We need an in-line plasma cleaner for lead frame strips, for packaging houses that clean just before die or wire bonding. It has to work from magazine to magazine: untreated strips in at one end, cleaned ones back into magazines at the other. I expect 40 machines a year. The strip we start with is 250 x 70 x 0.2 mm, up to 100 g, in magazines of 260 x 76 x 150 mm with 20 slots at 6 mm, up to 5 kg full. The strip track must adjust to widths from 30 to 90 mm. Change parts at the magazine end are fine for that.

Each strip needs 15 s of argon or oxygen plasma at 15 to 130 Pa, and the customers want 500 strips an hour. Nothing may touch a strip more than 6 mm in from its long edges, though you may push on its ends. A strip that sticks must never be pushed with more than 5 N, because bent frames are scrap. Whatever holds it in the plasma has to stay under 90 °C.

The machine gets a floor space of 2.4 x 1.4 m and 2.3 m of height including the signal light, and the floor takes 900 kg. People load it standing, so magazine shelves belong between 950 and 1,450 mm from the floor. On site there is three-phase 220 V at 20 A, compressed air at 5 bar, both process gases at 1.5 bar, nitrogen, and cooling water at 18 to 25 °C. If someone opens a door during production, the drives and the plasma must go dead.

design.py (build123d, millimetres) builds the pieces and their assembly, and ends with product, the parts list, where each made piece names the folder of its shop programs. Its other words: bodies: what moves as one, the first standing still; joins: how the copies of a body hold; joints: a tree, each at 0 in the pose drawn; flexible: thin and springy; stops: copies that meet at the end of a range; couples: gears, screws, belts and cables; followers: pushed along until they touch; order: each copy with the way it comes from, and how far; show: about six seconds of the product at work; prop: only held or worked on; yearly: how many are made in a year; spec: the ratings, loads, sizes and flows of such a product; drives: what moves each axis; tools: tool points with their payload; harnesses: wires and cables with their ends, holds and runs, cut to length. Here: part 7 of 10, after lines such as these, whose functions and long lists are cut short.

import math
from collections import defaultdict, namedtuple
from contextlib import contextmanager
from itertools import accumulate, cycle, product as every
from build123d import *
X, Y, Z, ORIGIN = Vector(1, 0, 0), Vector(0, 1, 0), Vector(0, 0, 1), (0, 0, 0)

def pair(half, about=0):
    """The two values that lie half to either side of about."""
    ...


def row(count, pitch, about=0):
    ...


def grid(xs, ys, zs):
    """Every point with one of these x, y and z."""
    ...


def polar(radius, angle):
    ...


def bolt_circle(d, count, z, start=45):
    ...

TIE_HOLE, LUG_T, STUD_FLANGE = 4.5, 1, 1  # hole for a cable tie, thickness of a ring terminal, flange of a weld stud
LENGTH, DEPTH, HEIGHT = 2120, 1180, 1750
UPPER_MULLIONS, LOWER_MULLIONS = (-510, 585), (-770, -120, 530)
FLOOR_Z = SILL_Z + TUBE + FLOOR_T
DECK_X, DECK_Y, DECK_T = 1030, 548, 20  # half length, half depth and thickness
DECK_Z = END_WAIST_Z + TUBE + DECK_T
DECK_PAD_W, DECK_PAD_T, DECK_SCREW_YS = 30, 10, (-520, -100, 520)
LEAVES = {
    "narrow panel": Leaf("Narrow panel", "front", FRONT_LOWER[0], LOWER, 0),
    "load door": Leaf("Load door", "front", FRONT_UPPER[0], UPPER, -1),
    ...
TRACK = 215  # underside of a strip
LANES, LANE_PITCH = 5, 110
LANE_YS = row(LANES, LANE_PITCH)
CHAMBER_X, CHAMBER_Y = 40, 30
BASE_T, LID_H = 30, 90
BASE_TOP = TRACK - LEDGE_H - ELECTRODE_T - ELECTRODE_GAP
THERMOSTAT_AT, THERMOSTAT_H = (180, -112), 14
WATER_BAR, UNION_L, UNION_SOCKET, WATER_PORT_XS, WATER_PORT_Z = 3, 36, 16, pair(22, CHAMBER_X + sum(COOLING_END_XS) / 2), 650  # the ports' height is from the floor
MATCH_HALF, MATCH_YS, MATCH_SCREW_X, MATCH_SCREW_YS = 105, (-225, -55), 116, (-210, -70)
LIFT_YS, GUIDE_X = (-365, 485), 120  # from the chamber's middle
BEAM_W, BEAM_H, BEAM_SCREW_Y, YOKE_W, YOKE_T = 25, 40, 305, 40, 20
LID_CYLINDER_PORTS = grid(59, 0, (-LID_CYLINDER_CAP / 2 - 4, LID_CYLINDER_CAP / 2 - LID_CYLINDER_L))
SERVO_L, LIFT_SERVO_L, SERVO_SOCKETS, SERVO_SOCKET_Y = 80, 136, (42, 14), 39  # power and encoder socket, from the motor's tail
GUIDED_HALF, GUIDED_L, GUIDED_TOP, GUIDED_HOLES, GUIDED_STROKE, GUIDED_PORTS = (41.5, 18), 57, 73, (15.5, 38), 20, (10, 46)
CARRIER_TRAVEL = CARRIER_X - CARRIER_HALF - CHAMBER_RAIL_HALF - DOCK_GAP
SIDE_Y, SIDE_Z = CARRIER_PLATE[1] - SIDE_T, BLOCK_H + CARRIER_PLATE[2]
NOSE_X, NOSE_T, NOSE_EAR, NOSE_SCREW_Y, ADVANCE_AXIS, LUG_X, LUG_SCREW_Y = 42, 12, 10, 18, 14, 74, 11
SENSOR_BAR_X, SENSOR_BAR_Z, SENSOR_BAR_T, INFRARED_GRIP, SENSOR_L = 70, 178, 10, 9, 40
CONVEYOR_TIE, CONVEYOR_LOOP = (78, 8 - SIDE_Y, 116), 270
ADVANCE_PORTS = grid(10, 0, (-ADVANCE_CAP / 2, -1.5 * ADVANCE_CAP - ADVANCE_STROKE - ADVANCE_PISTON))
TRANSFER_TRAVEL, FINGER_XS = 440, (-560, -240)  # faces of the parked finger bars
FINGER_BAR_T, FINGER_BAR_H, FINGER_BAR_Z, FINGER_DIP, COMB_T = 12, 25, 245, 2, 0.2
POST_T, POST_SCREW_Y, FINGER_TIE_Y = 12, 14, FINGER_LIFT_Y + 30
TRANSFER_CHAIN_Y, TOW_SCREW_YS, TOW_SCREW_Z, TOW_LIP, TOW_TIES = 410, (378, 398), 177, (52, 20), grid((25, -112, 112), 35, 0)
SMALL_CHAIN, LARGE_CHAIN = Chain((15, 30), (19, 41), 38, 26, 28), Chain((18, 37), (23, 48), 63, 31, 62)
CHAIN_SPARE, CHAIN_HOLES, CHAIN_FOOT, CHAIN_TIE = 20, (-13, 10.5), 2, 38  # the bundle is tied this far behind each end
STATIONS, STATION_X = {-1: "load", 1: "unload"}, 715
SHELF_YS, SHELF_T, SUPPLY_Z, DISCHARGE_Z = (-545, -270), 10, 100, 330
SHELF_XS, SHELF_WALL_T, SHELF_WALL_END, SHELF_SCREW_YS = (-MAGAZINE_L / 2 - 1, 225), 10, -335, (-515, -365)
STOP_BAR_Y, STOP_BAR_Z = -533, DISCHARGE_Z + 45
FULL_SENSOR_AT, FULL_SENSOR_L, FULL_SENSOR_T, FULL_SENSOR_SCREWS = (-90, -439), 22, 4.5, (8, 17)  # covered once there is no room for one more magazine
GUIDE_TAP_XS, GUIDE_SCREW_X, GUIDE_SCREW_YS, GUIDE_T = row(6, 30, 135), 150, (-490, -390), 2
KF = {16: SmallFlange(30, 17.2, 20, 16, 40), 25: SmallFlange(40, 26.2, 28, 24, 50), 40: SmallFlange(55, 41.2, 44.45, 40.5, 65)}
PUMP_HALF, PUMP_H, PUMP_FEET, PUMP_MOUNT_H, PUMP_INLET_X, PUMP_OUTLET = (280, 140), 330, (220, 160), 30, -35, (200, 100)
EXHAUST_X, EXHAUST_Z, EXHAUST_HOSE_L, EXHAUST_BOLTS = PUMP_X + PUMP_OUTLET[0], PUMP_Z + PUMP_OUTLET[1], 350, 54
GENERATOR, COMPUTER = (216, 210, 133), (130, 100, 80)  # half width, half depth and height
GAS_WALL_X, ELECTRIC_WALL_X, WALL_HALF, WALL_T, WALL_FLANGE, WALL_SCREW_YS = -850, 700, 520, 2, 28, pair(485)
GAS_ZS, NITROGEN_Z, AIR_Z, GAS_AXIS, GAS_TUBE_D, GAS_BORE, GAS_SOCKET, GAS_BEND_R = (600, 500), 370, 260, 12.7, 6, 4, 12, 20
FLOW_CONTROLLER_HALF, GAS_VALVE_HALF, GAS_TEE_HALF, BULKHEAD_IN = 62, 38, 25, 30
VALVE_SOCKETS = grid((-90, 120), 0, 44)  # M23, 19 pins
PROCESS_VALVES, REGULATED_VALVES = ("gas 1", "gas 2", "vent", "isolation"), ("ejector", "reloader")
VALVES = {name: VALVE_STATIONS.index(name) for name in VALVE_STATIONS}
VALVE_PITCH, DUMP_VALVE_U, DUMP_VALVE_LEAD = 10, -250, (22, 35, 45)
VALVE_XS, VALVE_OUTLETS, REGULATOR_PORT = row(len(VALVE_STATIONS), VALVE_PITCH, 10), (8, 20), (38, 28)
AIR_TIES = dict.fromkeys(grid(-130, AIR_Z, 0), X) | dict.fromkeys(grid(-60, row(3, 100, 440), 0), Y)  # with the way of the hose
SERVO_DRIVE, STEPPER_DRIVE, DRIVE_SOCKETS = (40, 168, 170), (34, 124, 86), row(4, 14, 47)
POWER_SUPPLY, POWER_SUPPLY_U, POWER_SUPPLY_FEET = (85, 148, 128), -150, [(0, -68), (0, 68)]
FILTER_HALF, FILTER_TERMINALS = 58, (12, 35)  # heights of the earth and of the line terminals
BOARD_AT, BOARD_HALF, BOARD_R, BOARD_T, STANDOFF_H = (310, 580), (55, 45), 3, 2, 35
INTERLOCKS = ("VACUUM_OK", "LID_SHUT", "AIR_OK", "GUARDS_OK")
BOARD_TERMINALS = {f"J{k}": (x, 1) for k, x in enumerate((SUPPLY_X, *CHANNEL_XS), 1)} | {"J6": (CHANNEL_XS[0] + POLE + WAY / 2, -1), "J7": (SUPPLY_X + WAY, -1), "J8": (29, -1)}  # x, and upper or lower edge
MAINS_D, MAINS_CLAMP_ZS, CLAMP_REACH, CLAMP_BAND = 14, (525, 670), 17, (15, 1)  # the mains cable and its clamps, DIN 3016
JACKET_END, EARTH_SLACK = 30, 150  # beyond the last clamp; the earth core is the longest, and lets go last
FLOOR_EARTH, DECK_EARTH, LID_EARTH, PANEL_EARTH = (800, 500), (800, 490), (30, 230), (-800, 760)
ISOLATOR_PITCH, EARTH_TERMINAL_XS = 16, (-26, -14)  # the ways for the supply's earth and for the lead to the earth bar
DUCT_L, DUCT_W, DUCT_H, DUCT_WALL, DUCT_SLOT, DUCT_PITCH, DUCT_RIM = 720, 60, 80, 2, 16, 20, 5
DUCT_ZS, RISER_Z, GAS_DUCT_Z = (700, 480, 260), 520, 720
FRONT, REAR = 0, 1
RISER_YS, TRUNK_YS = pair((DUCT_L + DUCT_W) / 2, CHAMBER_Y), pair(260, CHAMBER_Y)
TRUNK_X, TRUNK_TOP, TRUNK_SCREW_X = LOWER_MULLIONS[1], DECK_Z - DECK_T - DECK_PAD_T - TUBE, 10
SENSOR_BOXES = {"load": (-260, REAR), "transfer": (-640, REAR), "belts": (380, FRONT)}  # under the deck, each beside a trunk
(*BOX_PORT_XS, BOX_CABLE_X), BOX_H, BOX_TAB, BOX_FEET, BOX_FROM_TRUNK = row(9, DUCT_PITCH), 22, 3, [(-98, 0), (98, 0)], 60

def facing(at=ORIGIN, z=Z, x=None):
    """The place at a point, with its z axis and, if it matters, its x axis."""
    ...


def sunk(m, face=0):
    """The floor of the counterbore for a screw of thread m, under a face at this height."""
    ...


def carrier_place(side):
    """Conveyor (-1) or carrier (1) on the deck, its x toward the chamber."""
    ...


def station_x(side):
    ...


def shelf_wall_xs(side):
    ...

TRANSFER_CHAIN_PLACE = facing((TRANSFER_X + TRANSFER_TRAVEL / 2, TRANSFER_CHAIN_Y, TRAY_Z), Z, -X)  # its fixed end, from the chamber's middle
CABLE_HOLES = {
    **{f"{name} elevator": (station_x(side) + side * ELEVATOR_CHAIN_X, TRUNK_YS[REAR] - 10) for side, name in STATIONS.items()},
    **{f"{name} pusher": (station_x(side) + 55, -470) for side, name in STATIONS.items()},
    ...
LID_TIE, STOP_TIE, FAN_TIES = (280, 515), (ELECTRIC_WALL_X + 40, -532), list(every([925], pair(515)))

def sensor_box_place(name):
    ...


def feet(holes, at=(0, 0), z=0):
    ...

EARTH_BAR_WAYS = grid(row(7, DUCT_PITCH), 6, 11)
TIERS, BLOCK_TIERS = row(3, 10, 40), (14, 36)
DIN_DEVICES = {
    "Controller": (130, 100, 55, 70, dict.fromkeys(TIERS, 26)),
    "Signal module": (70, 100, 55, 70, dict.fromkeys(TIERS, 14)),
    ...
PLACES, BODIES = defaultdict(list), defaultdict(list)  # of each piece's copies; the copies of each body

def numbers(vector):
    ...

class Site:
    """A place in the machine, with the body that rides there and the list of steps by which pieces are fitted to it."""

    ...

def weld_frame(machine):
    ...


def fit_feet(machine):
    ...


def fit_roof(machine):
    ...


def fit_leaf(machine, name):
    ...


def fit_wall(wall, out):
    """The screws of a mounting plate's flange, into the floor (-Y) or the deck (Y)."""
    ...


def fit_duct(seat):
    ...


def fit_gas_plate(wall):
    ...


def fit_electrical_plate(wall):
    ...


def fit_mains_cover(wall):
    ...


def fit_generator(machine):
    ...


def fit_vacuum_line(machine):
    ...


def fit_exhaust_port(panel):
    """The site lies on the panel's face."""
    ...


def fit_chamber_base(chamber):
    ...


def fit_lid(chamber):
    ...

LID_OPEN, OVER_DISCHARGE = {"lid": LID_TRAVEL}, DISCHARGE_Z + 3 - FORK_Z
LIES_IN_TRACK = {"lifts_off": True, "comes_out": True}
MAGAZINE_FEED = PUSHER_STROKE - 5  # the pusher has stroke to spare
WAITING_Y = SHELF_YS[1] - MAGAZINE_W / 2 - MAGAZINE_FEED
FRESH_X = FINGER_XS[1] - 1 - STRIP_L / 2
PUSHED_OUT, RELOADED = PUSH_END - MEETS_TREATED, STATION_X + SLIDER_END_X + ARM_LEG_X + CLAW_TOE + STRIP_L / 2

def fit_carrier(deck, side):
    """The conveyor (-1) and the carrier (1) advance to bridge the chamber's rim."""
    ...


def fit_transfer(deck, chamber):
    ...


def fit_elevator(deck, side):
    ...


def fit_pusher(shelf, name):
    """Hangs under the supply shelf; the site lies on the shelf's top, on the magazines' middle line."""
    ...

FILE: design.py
def fit_shelves(deck, side):
    name, station, levels = STATIONS[side], deck.at((station_x(side), 0, 0)), {"Supply shelf": SUPPLY_Z, "Discharge shelf": DISCHARGE_Z}
    with station.aside(f"{name} shelves", [Z * 80, X * (500 * side)]) as bench:
        for piece, z in levels.items():
            shelf = bench.at((0, 0, z))
            shelf.put(piece, facing((0, 0, -SHELF_T / 2), Z * side, X * side))
            shelf.put("Magazine guide", facing((-side * SHELF_XS[0], sum(GUIDE_SCREW_YS) / 2, 0), Z, X * side))
            shelf.fit("Thumb screw", grid(side * GUIDE_SCREW_X, GUIDE_SCREW_YS, GUIDE_T))
            if z == SUPPLY_Z:
                fit_pusher(shelf, name)
            else:
                eye = shelf.at(facing((side * FULL_SENSOR_AT[0], FULL_SENSOR_AT[1], -SHELF_T), -Z, X * -side))
                eye.put("Full sensor", way=Z * 30)
                eye.buttons(3, 8, grid(FULL_SENSOR_SCREWS, 0, FULL_SENSOR_T))
        bench.put("Stop bar", facing((side * SHELF_XS[0], STOP_BAR_Y, STOP_BAR_Z), X * side))
        for x, out in zip(SHELF_XS, (X * -side, X * side)):
            wall = bench.at(X * (side * x) + out * (SHELF_WALL_T / 2))
            wall.put("Shelf wall", way=out * 50)
            wall.at(out * (SHELF_WALL_T / 2)).screws(5, 20, grid(0, SHELF_SCREW_YS, [z - SHELF_T / 2 for z in levels.values()]) + [(0, STOP_BAR_Y, STOP_BAR_Z)], out)
    deck.screws(6, 30, grid(shelf_wall_xs(side), SHELF_SCREW_YS, -DECK_T), -Z)
    waiting = station.at((0, WAITING_Y, SUPPLY_Z)).joint(f"{name} magazine", "slide", Y, (0, MAGAZINE_FEED), **LIES_IN_TRACK)
    waiting.put("Magazine", way=[Z * 60, -Y * 250])


def put_strips(chamber):
    ready = LID_OPEN | {"conveyor": CARRIER_TRAVEL, "carrier": CARRIER_TRAVEL}
    for k, y in enumerate(LANE_YS, 1):
        treated = chamber.at((0, y, TRACK)).joint(f"treated strip {k}", "slide", X, (0, RELOADED if k == 1 else PUSHED_OUT + CARRIER_TRAVEL), after=ready, **LIES_IN_TRACK)
        fresh = Site(chamber.place * Pos(FRESH_X, y, TRACK), "conveyor").joint(f"fresh strip {k}", "slide", X, (0, -FRESH_X), after=ready | {treated.body: PUSHED_OUT + CARRIER_TRAVEL}, **LIES_IN_TRACK)
        treated.put("Strip", way=X * 800)
        fresh.put("Strip", way=-X * 400)


FAN_DOORS = ("front fan door", "rear fan door")  # close the electrical bay, once it is wired and covered
EARLY_LEAVES = sorted((name for name in LEAVES if name not in FAN_DOORS), key=lambda name: abs(LEAVES[name].hinge))  # panels first, then doors


def build_machine():
    machine = Site()
    deck = machine.at((0, 0, DECK_Z))
    chamber = deck.at((CHAMBER_X, CHAMBER_Y, 0))
    walls = machine.at(facing((GAS_WALL_X, 0, 0), -X, -Y)), machine.at(facing((ELECTRIC_WALL_X, 0, 0), X, Y))
    exhaust = machine.at(facing((EXHAUST_X, DEPTH / 2, EXHAUST_Z), Y, -X))
    weld_frame(machine)
    fit_feet(machine)
    for y, way in every(TRUNK_YS, (-X, X)):
        fit_duct(machine.at(facing((TRUNK_X + way.X * DUCT_L / 2, y, TRUNK_TOP), -Z, way)))
    fit_gas_plate(walls[0])
    fit_electrical_plate(walls[1])
    fit_generator(machine)
    deck.put("Deck", way=[Z * 5, X * LENGTH])
    deck.screws(8, 20, grid(LOWER_MULLIONS, DECK_SCREW_YS, sunk(8)))
    deck.buttons(5, 10, [(*DECK_EARTH, -DECK_T - LUG_T)], -Z)
    for name in SENSOR_BOXES:
        box = deck.at(sensor_box_place(name))
        box.put("Sensor box", way=Z * 200)
        box.buttons(4, 10, feet(BOX_FEET, z=BOX_TAB))
    for wall in walls:
        fit_wall(wall, Y)
    fit_chamber_base(chamber)
    for side in STATIONS:
        fit_carrier(deck, side)
    fit_transfer(deck, chamber)
    put_strips(chamber)
    fit_lid(chamber)
    for side in STATIONS:
        fit_elevator(deck, side)
        fit_shelves(deck, side)
    fit_vacuum_line(machine)
    fit_exhaust_port(exhaust)
    for name in EARLY_LEAVES:
        fit_leaf(machine, name)
    fit_mains_cover(walls[1])
    for name in FAN_DOORS:
        fit_leaf(machine, name)
    exhaust.buttons(4, 8, bolt_circle(EXHAUST_BOLTS, 3, 0, 90))
    fit_roof(machine)


build_machine()

# ======================================== Cables and hoses ========================================

Stock = namedtuple("Stock", "kind d amps colours", defaults=(0, ()))

SENSOR_COLOURS, DIN_47100 = ("brown", "blue", "black", "white"), ("white", "brown", "green", "yellow", "grey", "pink", "blue", "red", "black", "violet")
SENSOR_LEAD, SWITCH_LEAD = Stock("3x0.14 chain cable", 3.5, 0.05, SENSOR_COLOURS), Stock("4x0.14 chain cable", 4, 0.05, SENSOR_COLOURS)
PAIR, FEED = Stock("2x0.25 flex cable", 4, 0.3, SENSOR_COLOURS), Stock("2x0.75 flex cable", 5.2, 2.5, SENSOR_COLOURS)
EARTHED_FEED, COIL_CABLE = FEED._replace(kind="3x0.75 flex cable", d=5.5), Stock("4x0.5 cable", 5.7, 0.5, DIN_47100)
CONTROL, TOWER_CABLE, VALVE_CABLE = Stock("6x0.14 screened chain cable", 5, 0.3, DIN_47100), Stock("5x0.25 cable", 5, 0.2, DIN_47100), Stock("18x0.14 cable", 7, 0.7, DIN_47100)
MOTOR_CABLE, BRAKE_MOTOR_CABLE = Stock("4x0.5 screened cable", 6.3, 1.6, ("black",)), Stock("6x0.5 screened chain cable", 7.3, 2.8, ("black",))
STEPPER_CABLE, ENCODER_CABLE = Stock("4x0.34 screened chain cable", 5.5, 1.7, ("black", "green", "red", "blue")), CONTROL._replace(amps=0.15)
TUNER_CABLE, BOX_CABLE = Stock("6x0.14 screened cable", 5, 0.3), Stock("14x0.25 cable", 7.9, 0.3, DIN_47100)
MAINS_CABLE, PUMP_CABLE, BRANCH_CABLE = (Stock(f"{size} cable", d, amps, ("brown", "black", "grey")) for size, d, amps in (("4x4", MAINS_D, 16), ("4x2.5", 9.5, 6), ("3x1.5", 7.1, 8)))
MAINS_WIRE, BRANCH_WIRE, LOAD_WIRE = (Stock(f"{size} mm2", d, amps, ("black",)) for size, d, amps in ((4, 4.2, 16), (2.5, 3.6, 12), (1.5, 3, 8)))
SUPPLY_WIRE, EARTH_WIRE = Stock("4 mm2", 4.2, 15, ("blue", "white")), Stock("4 mm2 flex", 4.2)
NETWORK, VIDEO, USB, COAX = Stock("Cat6 cable", 5.5), Stock("HDMI cable", 5.5), Stock("USB cable", 4, 0.5), Stock("coax RG-393", 9.9)
AIR, MAIN_AIR, GAS, WATER = Stock("PU hose 4x2.5", 4), Stock("PU hose 8x5", 8), Stock("PFA hose 6x4", 6), Stock("polyether PU hose 8x5", 8)

DC, PHASES, BOTH_WAYS, ONE = ("+24V", "0V"), ("L1", "L2", "L3"), ("out", "back"), ("",)
SAFE_DC, TORQUE_OFF, SAFE_FEED = ("SAFE_24V", "0V"), ("STO_1", "STO_2"), FEED._replace(kind="4x0.75 flex cable", d=6.2)
STAND_OUT = {"ferrule": 5, "screw": 2, "ring": 11, "pluggable": 10, "D-sub": 34, "M23": 64, "M12 power": 46, "M12": 40, "M8": 30, "RJ45": 22, "HDMI": 30, "USB": 24, "C19": 52}  # of plugs, from their sockets
IN_DUCT, IN_CHAIN, WRAPPED = {"in": "Wiring duct"}, {"chain": True}, {"cover": "spiral"}
LID_LOOP, CONSOLE_LOOP, KEYBOARD_LOOP, STOP_LOOP, FAN_SLACK, MOUNT_PITCH, GATHERING = 530, 345, 270, 400, 110, 145, 75
LID_MOUNT_YS, HOME_MOUNT_XS, BUTTON_MOUNT_XS = (300, 205, 105), (130, 40), (440, 330)
UNDER_DECK, TRUNK_Z = DECK_Z - DECK_T, TRUNK_TOP - DUCT_H / 2
OVER_RISER = RISER_Z + DUCT_L / 2 + 20


class Stop:
    """An end or a hold. The cable starts at the point and leaves by the way; at an end, the lead is how it is led off."""

    def __init__(self, listed, piece, point, way, entry):
        self.listed, self.piece, self.point, self.way, self.entry, self.lead, self.pins = listed, piece, point, way, entry, [], range(1, 26)

    def led(self, *moves):
        for move in moves:
            self.lead.append(self.last() + (move if isinstance(move, Vector) else self.way * move))
        return self

    def last(self):
        return [self.point, *self.lead][-1]


def kind_of(copy):
    return copy.rsplit("-", 1)[0]


def own(copy):
    """The site in which that copy is drawn."""
    piece, number = copy.rsplit("-", 1)
    return Site(PLACES[piece][int(number) - 1])


def nearest(piece, point):
    return f"{piece}-{1 + min(range(len(PLACES[piece])), key=lambda k: (PLACES[piece][k].position - Vector(point)).length)}"


def moved(point, x=None, y=None, z=None):
    return Vector(*(old if new is None else new for old, new in zip(point, (x, y, z))))


def end(copy, by, at, out, across=None, pitch=None, site=None, **more):
    site = site or own(copy)
    way, stand_out = site.vector(out), next((mm for plug, mm in STAND_OUT.items() if by.startswith(plug)), 0)
    entry = {"on": copy, "by": by, "at": site.point(at), "out": numbers(way)} | ({"row": numbers(site.vector(across))} if across else {}) | ({"pitch": pitch} if pitch else {}) | more
    if by.startswith(("pluggable", "D-sub", "M8", "M12", "RJ45")):
        entry["keyed"] = "label"
    return Stop("ends", copy, Vector(entry["at"]) + way * stand_out, way, entry)


def hold(copy, at, along, site, **how):
    site = site or own(copy)
    return Stop("holds", copy, Vector(site.point(at)), site.vector(along), how | {"at": site.point(at), "along": numbers(site.vector(along))})


def tie(copy, at, along, site=None):
    return hold(copy, at, along, site, tie=copy)


def pad(copy, at, along, site=Site()):
    """A self-adhesive cable mount."""
    return hold(copy, at, along, site, by="tape", on=copy)


def main_duct(corners):
    """The duct that holds the longest part of a way."""
    spots = [a + (b - a) * (mm / (b - a).length) for a, b in zip(corners, corners[1:]) for mm in range(0, int((b - a).length), DUCT_PITCH)]

    def inside(duct):
        return sum(abs(x) < DUCT_L / 2 and abs(y) < DUCT_W / 2 and 0 < z < DUCT_H for x, y, z in map(Plane(duct).to_local_coords, spots))

    return nearest("Wiring duct", max(PLACES["Wiring duct"], key=inside).position)


class Harness:
    def __init__(self, name):
        self.names, self.laid = {}, set()
        self.entry = {"name": name, "after": "Exhaust hose-1", "ends": {}, "holds": {}, "runs": [], "wires": [], "cables": []}

    def name(self, stop):
        if stop not in self.names:
            self.names[stop] = f"{kind_of(stop.piece).lower()} {len(self.names) + 1}"
            self.entry[stop.listed][self.names[stop]] = stop.entry
            if stop.piece.startswith(ON_THE_SKIN):
                self.entry.pop("after", None)
        return self.names[stop]

    def run(self, start, between, finish):
        """Between two stops stand points, the length of a loop, and how the run is covered or carried."""
        if (start, finish) in self.laid:
            return
        self.laid.add((start, finish))
        points = [*start.lead, *(item for item in between if isinstance(item, Vector)), *finish.lead[::-1]]
        points = [point for point, before in zip(points, [start.point, *points]) if (point - before).length > 0.5]
        how, length = next((item for item in between if isinstance(item, dict)), {}), [item for item in between if isinstance(item, int)]
        if "in" in how:
            how = {"in": main_duct([start.point, *points, finish.point])}
        elif not length:
            arrival = finish.way * (-1 if "out" in finish.entry else 1)
            length = [math.ceil(Spline(start.point, *points, finish.point, tangents=(start.way, arrival)).length + 0.5)]
        self.entry["runs"].append({"via": [self.name(start), *length, *([round(v, 1) for v in point] for point in points), self.name(finish)], **how})

    def connect(self, stock, nets, a, b):
        colours = ["green-yellow" if net == "PE" else colour for net, colour in zip(nets, cycle(stock.colours or [None]))]
        cores = [[net, str(pin_a), str(pin_b), colour, 0 if net == "PE" else stock.amps] for net, pin_a, pin_b, colour in zip(nets, a.pins, b.pins, colours)]
        cable = {"kind": stock.kind, "d": stock.d, "from": self.name(a), "to": self.name(b)}
        if "mm2" in stock.kind:
            self.entry["wires"] += [[net, f"{self.name(a)}.{pin_a}", f"{self.name(b)}.{pin_b}", f"{stock.kind} {colour}", amps] for net, pin_a, pin_b, colour, amps in cores]
        else:
            self.entry["cables"] += [cable | {"cores": cores}] if stock.colours else [cable] * len(nets)


HARNESSES = {}
ON_THE_SKIN = ("Door catch", "Fan", "Emergency stop", "Tower", "Monitor", "Console", "Isolator", "Earth terminal", "Line socket")  # wired last of all
LANE_HEIGHTS = [[DUCT_RIM + 3] * 6 for _ in TRUNK_YS]  # how full each half slot in front of a trunk is
TERMINALS_TAKEN, BOX_SIGNALS = defaultdict(set), defaultdict(list)


def lay(name, stock, nets, *route):
    """One cable with a core for each net, or as many wires or hoses, from the first stop of a route to its last."""
    harness = HARNESSES.setdefault(name, Harness(name))
    stops = [k for k, item in enumerate(route) if isinstance(item, Stop)]
    for a, b in zip(stops, stops[1:]):
        harness.run(route[a], route[a + 1 : b], route[b])
    harness.connect(stock, nets, route[0], route[-1])


def lay_after(step, name):
    HARNESSES[name].entry["after"] = step


# Ways through the ducts


def slot(along, middle):
    return middle + DUCT_PITCH * round((along - middle) / DUCT_PITCH)


def into_duct(stop):
    """From an end on a mounting plate into the duct that it looks at."""
    point = stop.last()
    z = min(DUCT_ZS if point.X > 0 else [GAS_DUCT_Z], key=lambda z: abs(z - point.Z))
    if abs(z - point.Z) < 1:
        return [point]
    y = slot(point.Y, CHAMBER_Y)
    return [moved(point, y=y, z=z + math.copysign(DUCT_W / 2 + 5, point.Z - z))] * (abs(y - point.Y) > 2) + [moved(point, y=y, z=z)]


def by_riser(start, finish, side):
    return [moved(point, y=RISER_YS[side]) for point in (start, finish)] if abs(start.Z - finish.Z) > 1 else []


def take_lane(side, d):
    """The next free place in a trunk: across it, and from its lid. Thin cables share a slot."""
    heights = LANE_HEIGHTS[side]
    choices = [(k,) for k in range(6)] if d <= 6 else [(k, k + 1) for k in (4, 2, 0)]
    halves = min(choices, key=lambda ks: max(heights[k] for k in ks))
    floor = max(heights[k] for k in halves)
    for k in halves:
        heights[k] = floor + d
    return TRUNK_YS[side] + (halves[0] // 2 - 1) * DUCT_PITCH + sum(k % 2 - 0.5 for k in halves) * 6, floor + d / 2


def climb(stop, side, lane):
    """From an end on a mounting plate, through its ducts and up to the window in front of a trunk."""
    way, (y, depth) = into_duct(stop), lane
    top = Vector(ELECTRIC_WALL_X + depth, y, DUCT_ZS[0]) if way[-1].X > 0 else Vector(GAS_WALL_X - depth, y, GAS_DUCT_Z)
    return [*way, *by_riser(way[-1], top, side), top, moved(top, z=TRUNK_TOP - DUCT_H + depth)]


def through_side(point, middle_y, x=None, z=None):
    """The corner, deep in a duct, of a cable that leaves by the slot at x or z for a point beside the duct."""
    wall = moved(point, x, middle_y + math.copysign(DUCT_W / 2, point.Y - middle_y), z)
    return wall + (wall - point) * (0.75 * DUCT_W / abs(wall.Y - point.Y))


def off_trunk(side, point):
    return through_side(point, TRUNK_YS[side], x=slot(point.X, TRUNK_X))


def bundle(stock, nets):
    return stock.d if len(nets) == 1 or stock.colours and "mm2" not in stock.kind else 1.2 * stock.d * math.sqrt(len(nets))


def link(name, stock, nets, a, b):
    """Between two devices on the same mounting plate."""
    a, b = landed(a, nets), landed(b, nets)
    out, back = into_duct(a), into_duct(b)[::-1]
    lay(name, stock, nets, a, *out, *by_riser(out[-1], back[0], out[-1].Y + back[0].Y > 2 * CHAMBER_Y), *back, IN_DUCT, b)


def cross(name, stock, nets, a, side, b):
    """From the electrical plate to the gas plate."""
    a, lane = landed(a, nets), take_lane(side, bundle(stock, nets))
    lay(name, stock, nets, a, *climb(a, side, lane), *climb(b, side, lane)[::-1], IN_DUCT, b)


def in_box(stop):
    return kind_of(stop.piece) == "Sensor box"


def serve_bundle(name, lines, side, *tail):
    """From one unit by the front or the rear ducts to where the tail begins under the deck, and on along it. Several lines are gathered in the first duct."""
    first, sources = tail[0].last() if isinstance(tail[0], Stop) else tail[0], [source for _, _, source, _ in lines]
    boxed, start_x = in_box(sources[0]), sources[0].point.X
    entries = [[off_trunk(side, source.last())] if boxed else into_duct(source) for source in sources]
    if start_x > 0 and first.X > ELECTRIC_WALL_X:
        risers = [moved(entry[-1], y=RISER_YS[side]) for entry in entries]
        ways = [[*entry, foot, moved(foot, z=first.Z) if first.Z >= OVER_RISER - 1 else through_side(first, foot.Y, z=slot(first.Z, RISER_Z))] for entry, foot in zip(entries, risers)]
    else:
        lane = boxed or take_lane(side, math.hypot(*(bundle(stock, nets) for stock, nets, _, _ in lines)) * (1.2 if lines[1:] else 1))
        ways = entries if boxed else [climb(source, side, lane) for source in sources]
        if GAS_WALL_X < first.X < ELECTRIC_WALL_X:
            ways = [[*way, off_trunk(side, first)] for way in ways]
        elif boxed or start_x * first.X < 0:
            ways = [[*way, moved(way[-1], x=first.X)] for way in ways]
    last, *way = min((way[len(entry) - 1 :] for way, entry in zip(ways, entries)), key=lambda way: (way[1] - way[0]).length)
    if lines[1:]:
        heading = (way[0] - last).normalized()
        way = [IN_DUCT, hold("Breakout-1", last + heading * min(GATHERING, (way[0] - last).length / 2), heading, Site()), *way]
    for (stock, nets, source, rest), entry in zip(lines, entries):
        lay(name, stock, nets, source, *entry, *way, IN_DUCT, *tail, *rest)


def serve(name, stock, nets, source, side, *tail):
    serve_bundle(name, [(stock, nets, landed(source, nets), [])], side, *tail)


def bundles(lines):
    """The hoses or sensor leads of one unit run together, and every other cable alone."""
    groups = defaultdict(list)
    for stock, nets, source, rest in lines:
        source = landed(source, nets)
        groups[source.piece if stock in (AIR, SENSOR_LEAD, SWITCH_LEAD) else source].append((stock, nets, source, rest))
    return list(groups.values())


def serve_through(name, lines, side, opening, fixed, *tail):
    """Side by side up through a hole in the deck, to the tie where a loop or a chain begins."""
    groups = bundles(lines)
    for group, offset, height in zip(groups, fan_out(len(groups), 6 * (len(groups) > 1)), row(len(groups), 14, TRUNK_Z)):
        serve_bundle(name, group, side, hole(opening, height) + offset, hole(opening, fixed.point.Z) + offset, moved(fixed.point, x=CABLE_HOLES[opening][0]), fixed, *tail)


def hole(name, z, x=0, y=0):
    """A point on the axis of a hole in the deck, or beside it."""
    return Vector(CABLE_HOLES[name][0] + x, CABLE_HOLES[name][1] + y, z)


# Terminals, sockets and ports


def slot_xs(copy):
    """Where a rail device stands in front of the ducts' slots."""
    middle = own(copy).place.position.Y
    return [x for x in row(11, DUCT_PITCH, slot(middle, CHAMBER_Y) - middle) if abs(x) < DIN_DEVICES[kind_of(copy)][0] / 2]


def terminal(copy, way=-Y, tiers=slice(None)):
    """Terminals under (-Y) or on top of (Y) a rail device. Gives a function that takes one for each core, side by side and before a slot."""
    width, height, *_, ways = DIN_DEVICES[kind_of(copy)]

    def take(cores):
        taken, slots_at, choices = TERMINALS_TAKEN[copy, way.Y], slot_xs(copy), []
        for z, count in list(ways.items())[tiers]:
            pitch = width / count
            for first, x in enumerate(row(count - cores + 1, pitch)):
                group, aside = {(z, first + k) for k in range(cores)}, min(abs(x - slot_x) for slot_x in slots_at)
                if not group & taken:
                    choices.append((aside > pitch / 2, z, aside, x, pitch, group))
        _, z, _, x, pitch, group = min(choices)
        taken.update(group)
        return end(copy, "ferrule", (x, way.Y * height / 2, z), way, X, round(pitch, 2))

    return take


def landed(stop, nets):
    """An end as it is, or the next free place on a terminal row or on the sensor box of that name."""
    return box_port(stop, nets) if stop in SENSOR_BOXES else stop(len(nets)) if callable(stop) else stop


def poles(copy, way):
    return terminal(copy, way, slice(1))


def mains_terminal():
    return terminal("Mains terminals-1", Y)


def fused_terminal():
    return terminal("Signal terminals-1", Y)


def safety_terminal(way=Y):
    return terminal("Safety terminals-1", way)


def earth_way(k):
    return end("Earth bar-1", "ferrule", EARTH_BAR_WAYS[k], Y)


def earth_lug(copy, out):
    """A ring terminal on a stud or under a screw's head."""
    site = own(copy)
    return end(copy, "ring M5", site.point((0, 0, STUD_FLANGE if "stud" in copy else -LUG_T)), out, site.vector(Z), site=Site())


def drive_socket(copy, k, by, pitch=None):
    height = {"Servo drive": SERVO_DRIVE, "Stepper drive": STEPPER_DRIVE, "Power supply": POWER_SUPPLY}[kind_of(copy)][1]
    return end(copy, by, (0, 12 - height / 2, DRIVE_SOCKETS[k]), -Y, X, pitch)


def module_plug(copy, way, by, k=1):
    """A socket in the front tier of a rail device, before its k-th slot."""
    return end(copy, by, (slot_xs(copy)[k], way.Y * DIN_DEVICES[kind_of(copy)][1] / 2, TIERS[2]), way, X)


def sensor_box(name):
    return f"Sensor box-{list(SENSOR_BOXES).index(name) + 1}"


def box_port(name, nets):
    """The next free socket of a sensor box: supply on pins 1 and 3, signals on 4 and 2."""
    k = len(BOX_SIGNALS[name])
    BOX_SIGNALS[name].append(nets[len(DC) :])
    port = end(sensor_box(name), "M8 4", (BOX_PORT_XS[k], 0, BOX_H), Z, X)
    port.pins = (1, 3, 4, 2)
    return hanging(port, TRUNK_Z + 5 - SWITCH_LEAD.d * k)


def board_terminal(ref):
    site, (x, edge) = own("Interlock board-1"), BOARD_TERMINALS[ref]
    return Stop("ends", "Interlock board-1", Vector(site.point((x, edge * (BOARD_HALF[1] + 4), BOARD_T + 4))), site.vector(Y * edge), {"board": "Interlock board-1", "ref": ref})


def valve(k, outlet=None):
    """Both outlets of a valve of the bank, or one of them."""
    low, high = VALVE_OUTLETS
    return end("Valve bank-1", "fitting", (VALVE_XS[k], 45, (low + high) / 2 if outlet is None else VALVE_OUTLETS[outlet]), Y, Z, high - low)


def ports(copy, x, y, zs, out):
    return end(copy, "fitting", (x, y, sum(zs) / 2), out, Z, zs[1] - zs[0])


def sensor(copy):
    return end(copy, "lead", (0, 0, -SENSOR_L), -Z)


def sensed(*signals):
    return (*DC, *(signal.upper().replace(" ", "_") for signal in signals))


def reeds(name):
    return sensed(f"{name} home", f"{name} out")


def marked(mark, *nets):
    return tuple(net if net in ("PE", *DC) else f"{mark.upper().replace(' ', '_')}_{net}" for net in nets)


def hanging(stop, z=TRUNK_Z):
    """Led straight up or down to the height at which it turns into a duct."""
    return stop.led(Z * (z - stop.last().Z))


def servo_cables(name, drive, motor):
    """Stock, nets and both ends of a servo's power cable and of its encoder cable."""
    braked = "Lift" in motor
    power, encoder = ((0, SERVO_SOCKET_Y, z - (LIFT_SERVO_L if braked else SERVO_L)) for z in SERVO_SOCKETS)
    nets = marked(name, "U", "V", "W", "PE", *("BRAKE+", "BRAKE-") * braked)
    return [(BRAKE_MOTOR_CABLE if braked else MOTOR_CABLE, nets, drive_socket(drive, 2, f"pluggable 5.08 {len(nets)}"), end(motor, "M12 power", power, Y, X)),
            (ENCODER_CABLE, marked(name, "5V", "GND", "DATA+", "DATA-", "CLOCK+", "CLOCK-"), drive_socket(drive, 3, "RJ45"), end(motor, "M12 8", encoder, Y, X))]


# ======================================== Wiring the cabinet ========================================

SERVO_DRIVES = {name: f"Servo drive-{k}" for k, name in enumerate(("unload lift", "transfer", "load lift", "load traverse", "unload traverse"), 1)}
PLC, SAFETY, ANALOGUE, OUTPUTS, INPUTS = "Controller-1", "Safety relay-1", "Analogue module-1", "Signal module-3", {-1: "Signal module-1", 1: "Signal module-2"}
MODULE_OUTPUTS = 16


def wire_mains():
    """Isolator and filter feed three branches: the pump, the 24 V supply, and, behind two contactors in series, generator and servos."""
    def isolator(way):
        return end("Isolator block-1", "ferrule", (0, way.Y * 29, -42), way, X, ISOLATOR_PITCH)

    def mains_filter(way, tier=1):
        return end("Mains filter-1", "ferrule", (0, way.Y * FILTER_HALF, FILTER_TERMINALS[tier]), way, X, 12)

    gland = hold("Mains gland-1", (0, 0, 10), -Z, None, by="Mains gland-1")
    outside = end("Mains gland-1", "open", (0, 0, 110), -Z)
    del outside.entry["on"]
    clamps = [hold(clamp, (CLAMP_REACH, 0, MAINS_D / 2 + CLAMP_BAND[1]), -Y, None, by=clamp) for clamp in ("Cable clamp-1", "Cable clamp-2")]
    bared = clamps[-1].point + Z * JACKET_END
    jacket = Stop("ends", "Jacket-1", bared, Z, {"by": "strip", "at": numbers(bared), "along": numbers(Z)})
    supply_earth, onward_earth = (end("Earth terminal-1", "ferrule", (x, way.Y * 6, 11), way) for x, way in zip(EARTH_TERMINAL_XS, (Y, -Y)))
    lay("Mains", MAINS_CABLE, (*marked("mains", *PHASES), "PE"), outside, gland, gland.point + (0, -80, 70), *clamps, JACKET_END, jacket)
    lay("Mains", MAINS_WIRE._replace(colours=MAINS_CABLE.colours), marked("mains", *PHASES), jacket, isolator(-Y))
    jacket.pins = [len(PHASES) + 1]
    lay("Mains", EARTH_WIRE, ["PE"], jacket, EARTH_SLACK, bared + (-15, -30, 30), bared + (-42, -30, 0), supply_earth)
    serve("Isolator", MAINS_WIRE, marked("switched", *PHASES), mains_filter(-Y), REAR, hanging(isolator(Y), OVER_RISER + 20))
    serve("Incoming earth", EARTH_WIRE, ["PE"], earth_way(6), REAR, hanging(onward_earth, OVER_RISER + 5))
    link("Filter", MAINS_WIRE, PHASES, mains_filter(Y), mains_terminal())
    pump, process = "Three pole breaker-1", "Three pole breaker-2"
    for breaker, nets in (("Two pole breaker-1", ("L1", "L3")), (pump, PHASES), (process, PHASES)):
        link(f"{breaker} feed", MAINS_WIRE, nets, mains_terminal(), poles(breaker, -Y))
    for mark, a, b in (("pump fused", pump, "Contactor-3"), ("process fused", process, "Contactor-1"), ("process armed", "Contactor-1", "Contactor-2")):
        link(mark.capitalize(), BRANCH_WIRE, marked(mark, *PHASES), poles(a, Y if "breaker" in a else -Y), poles(b, Y))
    for mark, contactor in (("pump", "Contactor-3"), ("process", "Contactor-2")):
        link(f"{mark.capitalize()} switched", BRANCH_WIRE, marked(mark, *PHASES), poles(contactor, -Y), mains_terminal())
    for mark, breaker, phases in (("generator", "Two pole breaker-2", ("L1", "L2")), ("servo", "Two pole breaker-3", ("L2", "L3"))):
        link(f"{breaker} feed", BRANCH_WIRE, marked("process", *phases), mains_terminal(), poles(breaker, -Y))
        link(f"{mark.capitalize()} fused", LOAD_WIRE, marked(mark, "A", "B"), poles(breaker, Y), mains_terminal())
    for name, drive in SERVO_DRIVES.items():
        link(f"{name.capitalize()} mains", BRANCH_CABLE, marked("servo", "A", "B", "PE"), mains_terminal(), drive_socket(drive, 0, "pluggable 5.08 3"))
    link("Supply fused", LOAD_WIRE, marked("supply", "A", "B"), poles("Two pole breaker-1", Y), mains_terminal())
    link("Supply mains", BRANCH_CABLE, marked("supply", "A", "B", "PE"), mains_terminal(), drive_socket("Power supply-1", 0, "pluggable 5.08 3"))
    for k, (name, point) in enumerate((("Terminal", mains_terminal()), ("Filter", mains_filter(Y, 0)))):
        link(f"{name} earth", EARTH_WIRE, ["PE"], earth_way(k), point)
    serve("Frame earth", EARTH_WIRE, ["PE"], earth_way(3), REAR, earth_lug(nearest("Button screw M5x10", (*FLOOR_EARTH, FLOOR_Z)), -X).led(Vector(-8, 0, 4), Vector(-40, 0, 29)))
    serve("Deck earth", EARTH_WIRE, ["PE"], earth_way(4), REAR, earth_lug(nearest("Button screw M5x10", (*DECK_EARTH, UNDER_DECK)), -X).led(Vector(-8, 0, -4), Vector(-40, 0, -20)))


def wire_controls():
    """24 V goes out by fused terminals. The safety relay switches the contactors, the servos' torque and the supply of stepper and valves; the interlock board RF and the gas valves."""
    link("24 V", SUPPLY_WIRE, DC, drive_socket("Power supply-1", 2, "ferrule", 6), fused_terminal())
    for device in (SAFETY, PLC, ANALOGUE, *INPUTS.values(), OUTPUTS):
        link(f"{device} supply", FEED, DC, fused_terminal(), terminal(device, Y))
    link("Drive logic", FEED, DC, fused_terminal(), safety_terminal(-Y))
    link("Safe outputs", SAFE_FEED, (*SAFE_DC, *TORQUE_OFF), terminal(SAFETY, Y), safety_terminal())
    for name, drive in SERVO_DRIVES.items():
        link(f"{name.capitalize()} logic", COIL_CABLE, (*DC, *TORQUE_OFF), safety_terminal(), drive_socket(drive, 1, "pluggable 3.81 4"))
    link("Stepper supply", FEED, SAFE_DC, safety_terminal(), drive_socket("Stepper drive-1", 1, "pluggable 3.81 2"))
    link("Valve supply", FEED, SAFE_DC, safety_terminal(), terminal(INPUTS[-1]))
    link("Steps", CONTROL, ("STEP", "DIRECTION", "ENABLE", "0V"), terminal(PLC, Y), drive_socket("Stepper drive-1", 3, "RJ45"))
    for k in (1, 2, 3):
        link(f"Contactor {k} coil", COIL_CABLE, marked(f"K{k}", "COIL", "0V", "+24V", "DROPPED"), terminal(SAFETY, Y), terminal(f"Contactor-{k}", Y))
    link("Safety state", COIL_CABLE, ("SAFE_24V", "SAFETY_OK", "SET_UP"), terminal(SAFETY, Y), terminal(OUTPUTS, Y))
    link("Board supply", FEED, DC, fused_terminal(), board_terminal("J1"))
    link("Guards shut", PAIR, ("LOOP_24V", "GUARDS_OK"), terminal(SAFETY, Y), board_terminal("J5"))
    link("Gas enable", FEED, ("GAS_24V", "0V"), board_terminal("J7"), terminal(INPUTS[-1]))  # feeds only the outputs of the two gas valves
    link("Interlock state", SWITCH_LEAD, INTERLOCKS, board_terminal("J8"), terminal(PLC))
    start = end(PLC, "RJ45", (40, 0, DIN_DEVICES["Controller"][3]), Z, X).led(Vector(80, 0, 50))
    for name, drive in reversed(SERVO_DRIVES.items()):
        arrival, onward = (end(drive, "RJ45", (0, y, SERVO_DRIVE[2]), Z, Y) for y in pair(20))
        lay(f"{name.capitalize()} bus", NETWORK, ONE, start, moved((start.last() + arrival.point) / 2, x=arrival.point.X + 45), arrival)
        start = onward
    for k, (name, z) in enumerate((("Upstream", 440), ("Downstream", 420)), 1):
        socket = end(f"Line socket-{k}", "lead", (0, 0, -14), -Z).led(70)
        serve(name, SWITCH_LEAD, marked(name, "READY_1", "READY_2", "OFFER_1", "OFFER_2"), terminal(INPUTS[1], Y), REAR, moved(socket.last(), x=ELECTRIC_WALL_X + 50, z=z), socket)


# ======================================== Wiring the process ========================================


def wire_gas_plate():
    (reach, height), wall = REGULATOR_PORT, own("Gas plate-1")
    for name, stock, inlet in (("Nitrogen", GAS, "Gas inlet-3"), ("Air", MAIN_AIR, "Air inlet-1")):
        lay(f"{name} inlet", stock, ONE, end(inlet, "fitting", (0, 0, -BULKHEAD_IN), -Z), end(f"{name} regulator-1", "fitting", (-reach, 0, height), -X))
        lay_after("@inlet panel", f"{name} inlet")
    ties = [tie("Gas plate-1", moved(at, z=5), way) for at, way in AIR_TIES.items()]
    lay("Regulated air", MAIN_AIR, ONE, end("Air regulator-1", "fitting", (reach, 0, height), X), end("Dump valve-1", "fitting", (-reach, 0, height), -X))
    lay("Valve air", MAIN_AIR, ONE, end("Dump valve-1", "fitting", (reach, 0, height), X), *ties, end("Valve bank-1", "fitting", (-104, 0, 14), -X))
    solenoid = hanging(end("Dump valve-1", "lead", DUMP_VALVE_LEAD, X).led(98), GAS_DUCT_Z)
    cross("Dump valve", SWITCH_LEAD._replace(amps=0.1), marked("dump", "COIL", "0V", "+24V", "DROPPED"), terminal(SAFETY, Y), REAR, solenoid)
    switch = end("Air regulator-1", "lead", (-22, 0, 45), -X).led(70)
    cross("Air pressure", PAIR, ("LOOP_24V", "AIR_OK"), board_terminal("J4"), REAR, hanging(switch, GAS_DUCT_Z))
    coils = [net for name in VALVES if name not in PROCESS_VALVES for net in marked(name, "GO", "RETURN")] + [net for name in PROCESS_VALVES for net in marked(name, "OPEN")]
    for k, (module, at, side) in enumerate(zip((OUTPUTS, INPUTS[-1]), VALVE_SOCKETS, (REAR, FRONT))):
        nets = (*coils[MODULE_OUTPUTS * k : MODULE_OUTPUTS * (k + 1)], "0V", "0V")
        socket = end("Valve bank-1", "M23 19", at, Z, Y, keyed="coded insert").led(30, Y * (70 if side == REAR else -60), wall.vector(-Z) * 85)
        cross(f"Valves {k + 1}", VALVE_CABLE, nets, module_plug(module, Y, f"pluggable 3.81 {len(nets)}"), side, socket)
    for k in (1, 2):
        socket = end(f"Flow controller-{k}", "D-sub 9", (0, 0, 128), Z, X).led(30, Y * (50 + 10 * k), wall.vector(-Z) * (120 + 8 * k))
        cross(f"Gas flow {k}", CONTROL, (*DC, *marked(f"gas {k}", "SET", "SET_0V", "FLOW", "FLOW_0V")), terminal(ANALOGUE, Y), REAR, hanging(socket, GAS_DUCT_Z))
        link(f"Gas valve {k}", AIR, ONE, valve(VALVES[f"gas {k}"], 1), end(f"Gas valve-{k}", "fitting", (17, 0, 55), X).led(3 + DUCT_PITCH * k))


def wire_vacuum():
    pump_face = -PUMP_HALF[1] - 3
    serve("Pump", PUMP_CABLE, (*marked("pump", *PHASES), "PE"), mains_terminal(), FRONT, hanging(end("Dry pump-1", "screw", (-229, pump_face, 225), -Y, Z, 6).led(35), TRUNK_Z - 20))
    serve("Pump control", CONTROL, marked("pump", "RUN", "RUNNING", "WARNING", "ALARM", *DC), terminal(PLC), FRONT,
          hanging(end("Dry pump-1", "pluggable 3.81 6", (-209, pump_face, 255), -Y, X).led(30), TRUNK_Z - 20))
    serve("Gauge", CONTROL, marked("gauge", "SIGNAL", "SIGNAL_0V", "ZERO", "READY", *DC), terminal(ANALOGUE), FRONT, end("Capacitance gauge-1", "D-sub 9", (0, 0, 115), Z, X))
    switch = end("Vacuum switch-1", "M12 4", (0, 0, 80), Z, X).led(29)
    switch.pins, pumped, vented = (1, 4, 3, 2), ("LOOP_24V", "VACUUM_OK"), ("+24V", "VENTED")
    serve("Vacuum switch", SWITCH_LEAD, pumped + vented, safety_terminal(-Y), FRONT, switch)
    link("Pumped down", PAIR, pumped, safety_terminal(-Y), board_terminal("J2"))
    link("Vented", PAIR, vented, safety_terminal(-Y), terminal(PLC))
    serve("Vent pilot", AIR, ONE, valve(VALVES["vent"], 1), REAR, end("Vent valve-1", "fitting", (0, 0, 139), Z))
    serve("Isolation pilot", AIR, ONE, valve(VALVES["isolation"], 1), REAR, end("Isolation valve-1", "fitting", (0, -32, 130), -Y).led(25, Vector(-40, 130, 155)))
    nitrogen = end("Nitrogen regulator-1", "fitting", (REGULATOR_PORT[0], 0, REGULATOR_PORT[1]), X).led(172)
    serve("Vent nitrogen", GAS, ONE, nitrogen, REAR, end("Vent valve-1", "fitting", (KF[16].leg + 4 + GAS_SOCKET, 0, KF[16].leg), X).led(44))


def wire_rf():
    def generator(by, x, z, reach):
        socket = end("RF generator-1", by, (x, GENERATOR[1], z), Y, X).led(reach)
        return socket.led(moved(socket.last(), y=TRUNK_YS[FRONT] + 100, z=TRUNK_Z - 20) - socket.last())

    serve("Generator", BRANCH_CABLE, marked("generator", "A", "B", "PE"), mains_terminal(), FRONT, generator("C19", -195, 35, 40))
    serve("Generator control", CONTROL, marked("rf", "ON", "SET", "FORWARD", "REFLECTED", "SIGNAL_0V", "0V"), terminal(ANALOGUE), FRONT, generator("D-sub 15", -75, 61, 40))
    serve("RF enable", PAIR, ("RF_LOOP", "RF_ENABLE"), board_terminal("J6"), FRONT, generator("pluggable 3.81 2", -35, 100, 25))
    serve("Thermostat", PAIR, ("+24V", "CHAMBER_COOL"), terminal(SAFETY), FRONT, hanging(end("Thermostat-1", "lead", (0, 0, THERMOSTAT_H), Z), TRUNK_Z + 5))
    socket, tuner = generator("D-sub 9", -115, 100, 40), hanging(end("Matching network-1", "D-sub 9", (MATCH_HALF + 6, -122.5, 69), X, Y).led(35), TRUNK_Z + 15)
    lay("Tuner", TUNER_CABLE, ONE, socket, *(off_trunk(FRONT, stop.last()) for stop in (socket, tuner)), IN_DUCT, tuner)  # comes ready-made with the network
    plugs = [end(unit, "BNC", (0, 0, 32), Z, site=own(plug), drawn=plug) for unit, plug in (("RF generator-1", "Coax plug-1"), ("Matching network-1", "Coax plug-2"))]
    plugs[0].led(85, Vector(-5, -205, TRUNK_Z - 10 - plugs[0].point.Z))
    hanging(plugs[1].led(58), TRUNK_Z - 10)
    lay("RF", COAX, ONE, plugs[0], *(off_trunk(FRONT, plug.last()) for plug in plugs), IN_DUCT, plugs[1])


def wire_water():
    for k, name in enumerate(("Water in", "Water out"), 1):
        union = end(f"Water union-{k}", "fitting", (0, 0, UNION_SOCKET - UNION_L), -Z)
        lay(name, WATER, ONE, hanging(union, TRUNK_TOP - DUCT_H), end(f"Water port-{k}", "fitting", (0, 0, -BULKHEAD_IN), -Z))
        lay_after("@exhaust panel", name)


def wire_lid(chamber):
    """Gas hose and earth lead reach the lid in a loop beside the rear yoke."""
    for side in (FRONT, REAR):
        cylinder = f"Lid cylinder-{side + 1}"
        for k, port in enumerate(LID_CYLINDER_PORTS):
            serve(f"Lid air {side + 1} {BOTH_WAYS[1 - k]}", AIR, ONE, valve(VALVES["lid"] + side, k), side, hanging(end(cylinder, "fitting", port, X).led(21), TRUNK_Z + 15 - 30 * k))
    switches = [end(f"Lid cylinder-{k}", "lead", (-20, way.Y * 24, -90), way) for k, way in ((1, Y), (2, -Y))]
    serve("Lid shut", PAIR, ("LOOP_24V", "LID_SHUT"), board_terminal("J3"), FRONT, switches[0])
    serve("Lid ends", SWITCH_LEAD, reeds("lid"), "transfer", REAR, switches[1])
    fixed, yoke = tie("Deck-1", (*LID_TIE, 5.5), X), tie("Lid yoke-2", (GUIDE_X - 45, YOKE_W / 2 + 5.5, YOKE_T / 2), -X)
    top, *inward = (pad("Chamber lid-1", (0, y, BASE_TOP + LID_H + 5), -Y, chamber) for y in LID_MOUNT_YS)
    onward = [fixed, LID_LOOP, (fixed.point + yoke.point) / 2 + X * 190, WRAPPED, yoke, yoke.point + (-55, -15, 30), WRAPPED, top]
    fitting = end("Lid gas fitting-1", "fitting", (0, 0, 24), Z).led(Vector(0, 33, 27))
    mixer = end("Gas tee-1", "fitting", (GAS_TEE_HALF, 0, 0), X).led(42)
    lug = earth_lug(nearest("Button screw M5x10", chamber.point((*LID_EARTH, BASE_TOP + LID_H))), Y)
    for k, (stock, nets, source, rest) in enumerate(((GAS, ONE, mixer, [*inward, fitting]), (EARTH_WIRE, ["PE"], earth_way(5), [lug]))):
        serve("Lid", stock, nets, source, REAR, hole("lid", TRUNK_Z + 10 * k, y=-7 * k), hole("lid", fixed.point.Z), *onward, *rest)


# ======================================== Wiring the strip handling ========================================


def chain_length(chain, travel, behind=CHAIN_TIE):
    """From the tie at a chain's fixed end to the one that far behind its moving end."""
    return round(CHAIN_TIE + behind + 2 * CHAIN_SPARE + travel / 2 + math.pi * chain.r)


def fan_out(count, radius):
    """Places side by side for the cables of a bundle."""
    return [Vector(*polar(radius, 360 * k / count)) for k in range(count)]


def wire_fixed_axis(name, motor, side, limits):
    """A servo under the deck, and the limit sensors of its slide, each with its input."""
    for k, (stock, nets, drive, socket) in enumerate(servo_cables(name, SERVO_DRIVES[name], motor)):
        hanging(socket, TRUNK_Z - 15 - 20 * k * (socket.point.X > ELECTRIC_WALL_X) + 12 * (k == 0) * (socket.point.X < ELECTRIC_WALL_X))
        if socket.point.X > ELECTRIC_WALL_X:
            socket.led(X * (ELECTRIC_WALL_X + DUCT_H / 2 - socket.point.X))
        serve(f"{name.capitalize()} {('motor', 'encoder')[k]}", stock, nets, drive, side, socket)
    for word, (copy, source) in zip(("home", "limit"), limits.items()):
        lead = sensor(copy)
        serve(f"{name.capitalize()} {word}", SENSOR_LEAD, sensed(f"{name} {word}"), source, lead.point.Y > 0, hanging(lead, OVER_RISER))


def wire_carriers():
    for k, (name, side) in enumerate((("conveyor", REAR), ("carrier", FRONT)), 1):
        cylinder = f"Advance cylinder-{k}"
        lines = [(way, AIR, ONE, valve(VALVES[name], n), end(cylinder, "fitting", port, X)) for n, (way, port) in enumerate(zip(BOTH_WAYS[::-1], ADVANCE_PORTS))]
        lines.append(("ends", SWITCH_LEAD, reeds(name), terminal(PLC), end(cylinder, "lead", (8.65, 0, -NOSE_X), X)))
        for (word, stock, nets, source, device), z in zip(lines, row(3, 10, TRUNK_Z)):
            x = 0 if word == "ends" else math.copysign(6, device.point.X - CABLE_HOLES[name][0])
            serve(f"{name.capitalize()} {word}", stock, nets, source, side, hole(name, z, x), hole(name, device.point.Z, x), device.led(25) if x else device)
            lay_after(f"@{name} cylinder", f"{name.capitalize()} {word}")


def wire_belts(deck):
    """A loop rolls on the deck ahead of the conveyor; from it the bundle runs along the sensor bar."""
    bed, (x, y, z) = deck.at(carrier_place(-1)), CONVEYOR_TIE
    fixed, riding = tie("Deck-1", (x, y, 7), X, bed), tie("Conveyor side-1", CONVEYOR_TIE, -X, bed)
    bar = [tie("Sensor bar-1", (-13, lane + 20, 0), Y) for lane in LANE_YS]
    far_side = pad("Conveyor side-2", (-10, SIDE_Y - 3.5, 160), -X, bed)
    up = Vector(bed.point((x - 42, y + 28, z + 28)))
    lines = [(STEPPER_CABLE, marked("belts", "A+", "A-", "B+", "B-"), drive_socket("Stepper drive-1", 2, "pluggable 5.08 4"), [up, *bar, far_side, end("Stepper case-1", "lead", (21.15, 0, -40), X)])]
    for k in range(LANES):
        eye = sensor(f"Infrared sensor-{k + 1}")
        lines.append((SENSOR_LEAD, sensed(f"lane {k + 1}"), "belts", [*[up] * (k > 0), *bar[:k], eye.led(Vector(-8, -14, -16) if k else Vector(-25, -30, -28))]))
    serve_through("Belts", lines, FRONT, "belts", fixed, CONVEYOR_LOOP, (fixed.point + riding.point) / 2 + X * 100, WRAPPED, riding)


def wire_carrier_lanes(deck):
    """As on the conveyor, by a loop that rolls on the deck."""
    bed, (x, y, z) = deck.at(carrier_place(1)), CONVEYOR_TIE
    fixed, riding = tie("Deck-1", (x, -y, 6), X, bed), tie("Carrier side-2", (x, -y, z), -X, bed)
    mount, bar = pad("Carrier side-2", (0, SIDE_Y - 5.5, 160), -X, bed), [tie("Sensor bar-2", (-13, lane + 20, 0), Y) for lane in LANE_YS[:-1]]
    eyes = [sensor(f"Infrared sensor-{LANES + k + 1}").led(Vector(-8, -14, -16)) for k in range(LANES)]
    lines = [(SENSOR_LEAD, sensed(f"carrier lane {k + 1}"), terminal(OUTPUTS), [*bar[:k], eye]) for k, eye in enumerate(eyes)]
    serve_through("Carrier lanes", lines, FRONT, "lanes", fixed, CONVEYOR_LOOP, (fixed.point + riding.point) / 2 - X * 100, WRAPPED, riding, mount)

def wire_transfer(chamber):
    """Through the chain to the tow bracket, where the bundle parts for the two finger bars."""
    fixed, towed = tie("Chain tray-1", (-CHAIN_TIE, 0, 9), X, chamber.at(TRANSFER_CHAIN_PLACE)), tie("Tow bracket-1", (CHAIN_TIE, 0, -9), X)
    turn, *branches = (tie("Tow bracket-1", moved(at, z=-7), way) for at, way in zip(TOW_TIES, (-X, -X, X)))
    lines = []
    for k, (name, branch) in enumerate(zip(("infeed fingers", "outfeed fingers"), branches)):
        cylinder, bar, out = f"Guided cylinder-{k + 1}", f"Finger bar-{k + 1}", branch.way
        way, rear = [branch] if k else [(towed.point + turn.point) / 2 + X * 30, turn, branch], -out.X * GUIDED_HALF[0]
        lines += [(AIR, BOTH_WAYS, valve(VALVES[name]), [*way, ports(cylinder, rear, 0, GUIDED_PORTS, -out).led(out * 10 + Vector(0, 32, -14))]),
                  (SWITCH_LEAD, reeds(name), "transfer", [*way, end(cylinder, "lead", (rear, 10, GUIDED_L / 2), -out).led(out * 8 + Vector(0, 28, -14))])]
        ties = [tie(bar, (0, y, FINGER_BAR_H + 3.5), -Y) for y in (FINGER_TIE_Y, *row(LANES, -LANE_PITCH, LANE_PITCH / 2))]
        loop = moved((branch.point + ties[0].point) / 2 + out * 40, y=branch.point.Y + 3)
        for n, word in enumerate(("beam", "jam")):
            head = f"Jam sensor-{2 * k + n + 1}"
            lines.append((SENSOR_LEAD, sensed(f"{name} {word}"), "transfer", [*way, loop, *ties[: 1 if n else None], end(head, "lead", (1.25, 0, -20), X).led(Vector(16, 8, 20))]))
    serve_through("Transfer", lines, REAR, "transfer", fixed, chain_length(SMALL_CHAIN, TRANSFER_TRAVEL), IN_CHAIN, towed)
    wire_fixed_axis("transfer", "Servo case-1", REAR, {"Limit sensor-1": "load", "Limit sensor-2": "transfer"})


def station_input(side, trunk=REAR):
    """The sensors of the load station plug into the box beside their trunk; those of the unload station reach the cabinet."""
    return terminal(INPUTS[side]) if side > 0 else ("belts", "load")[trunk]
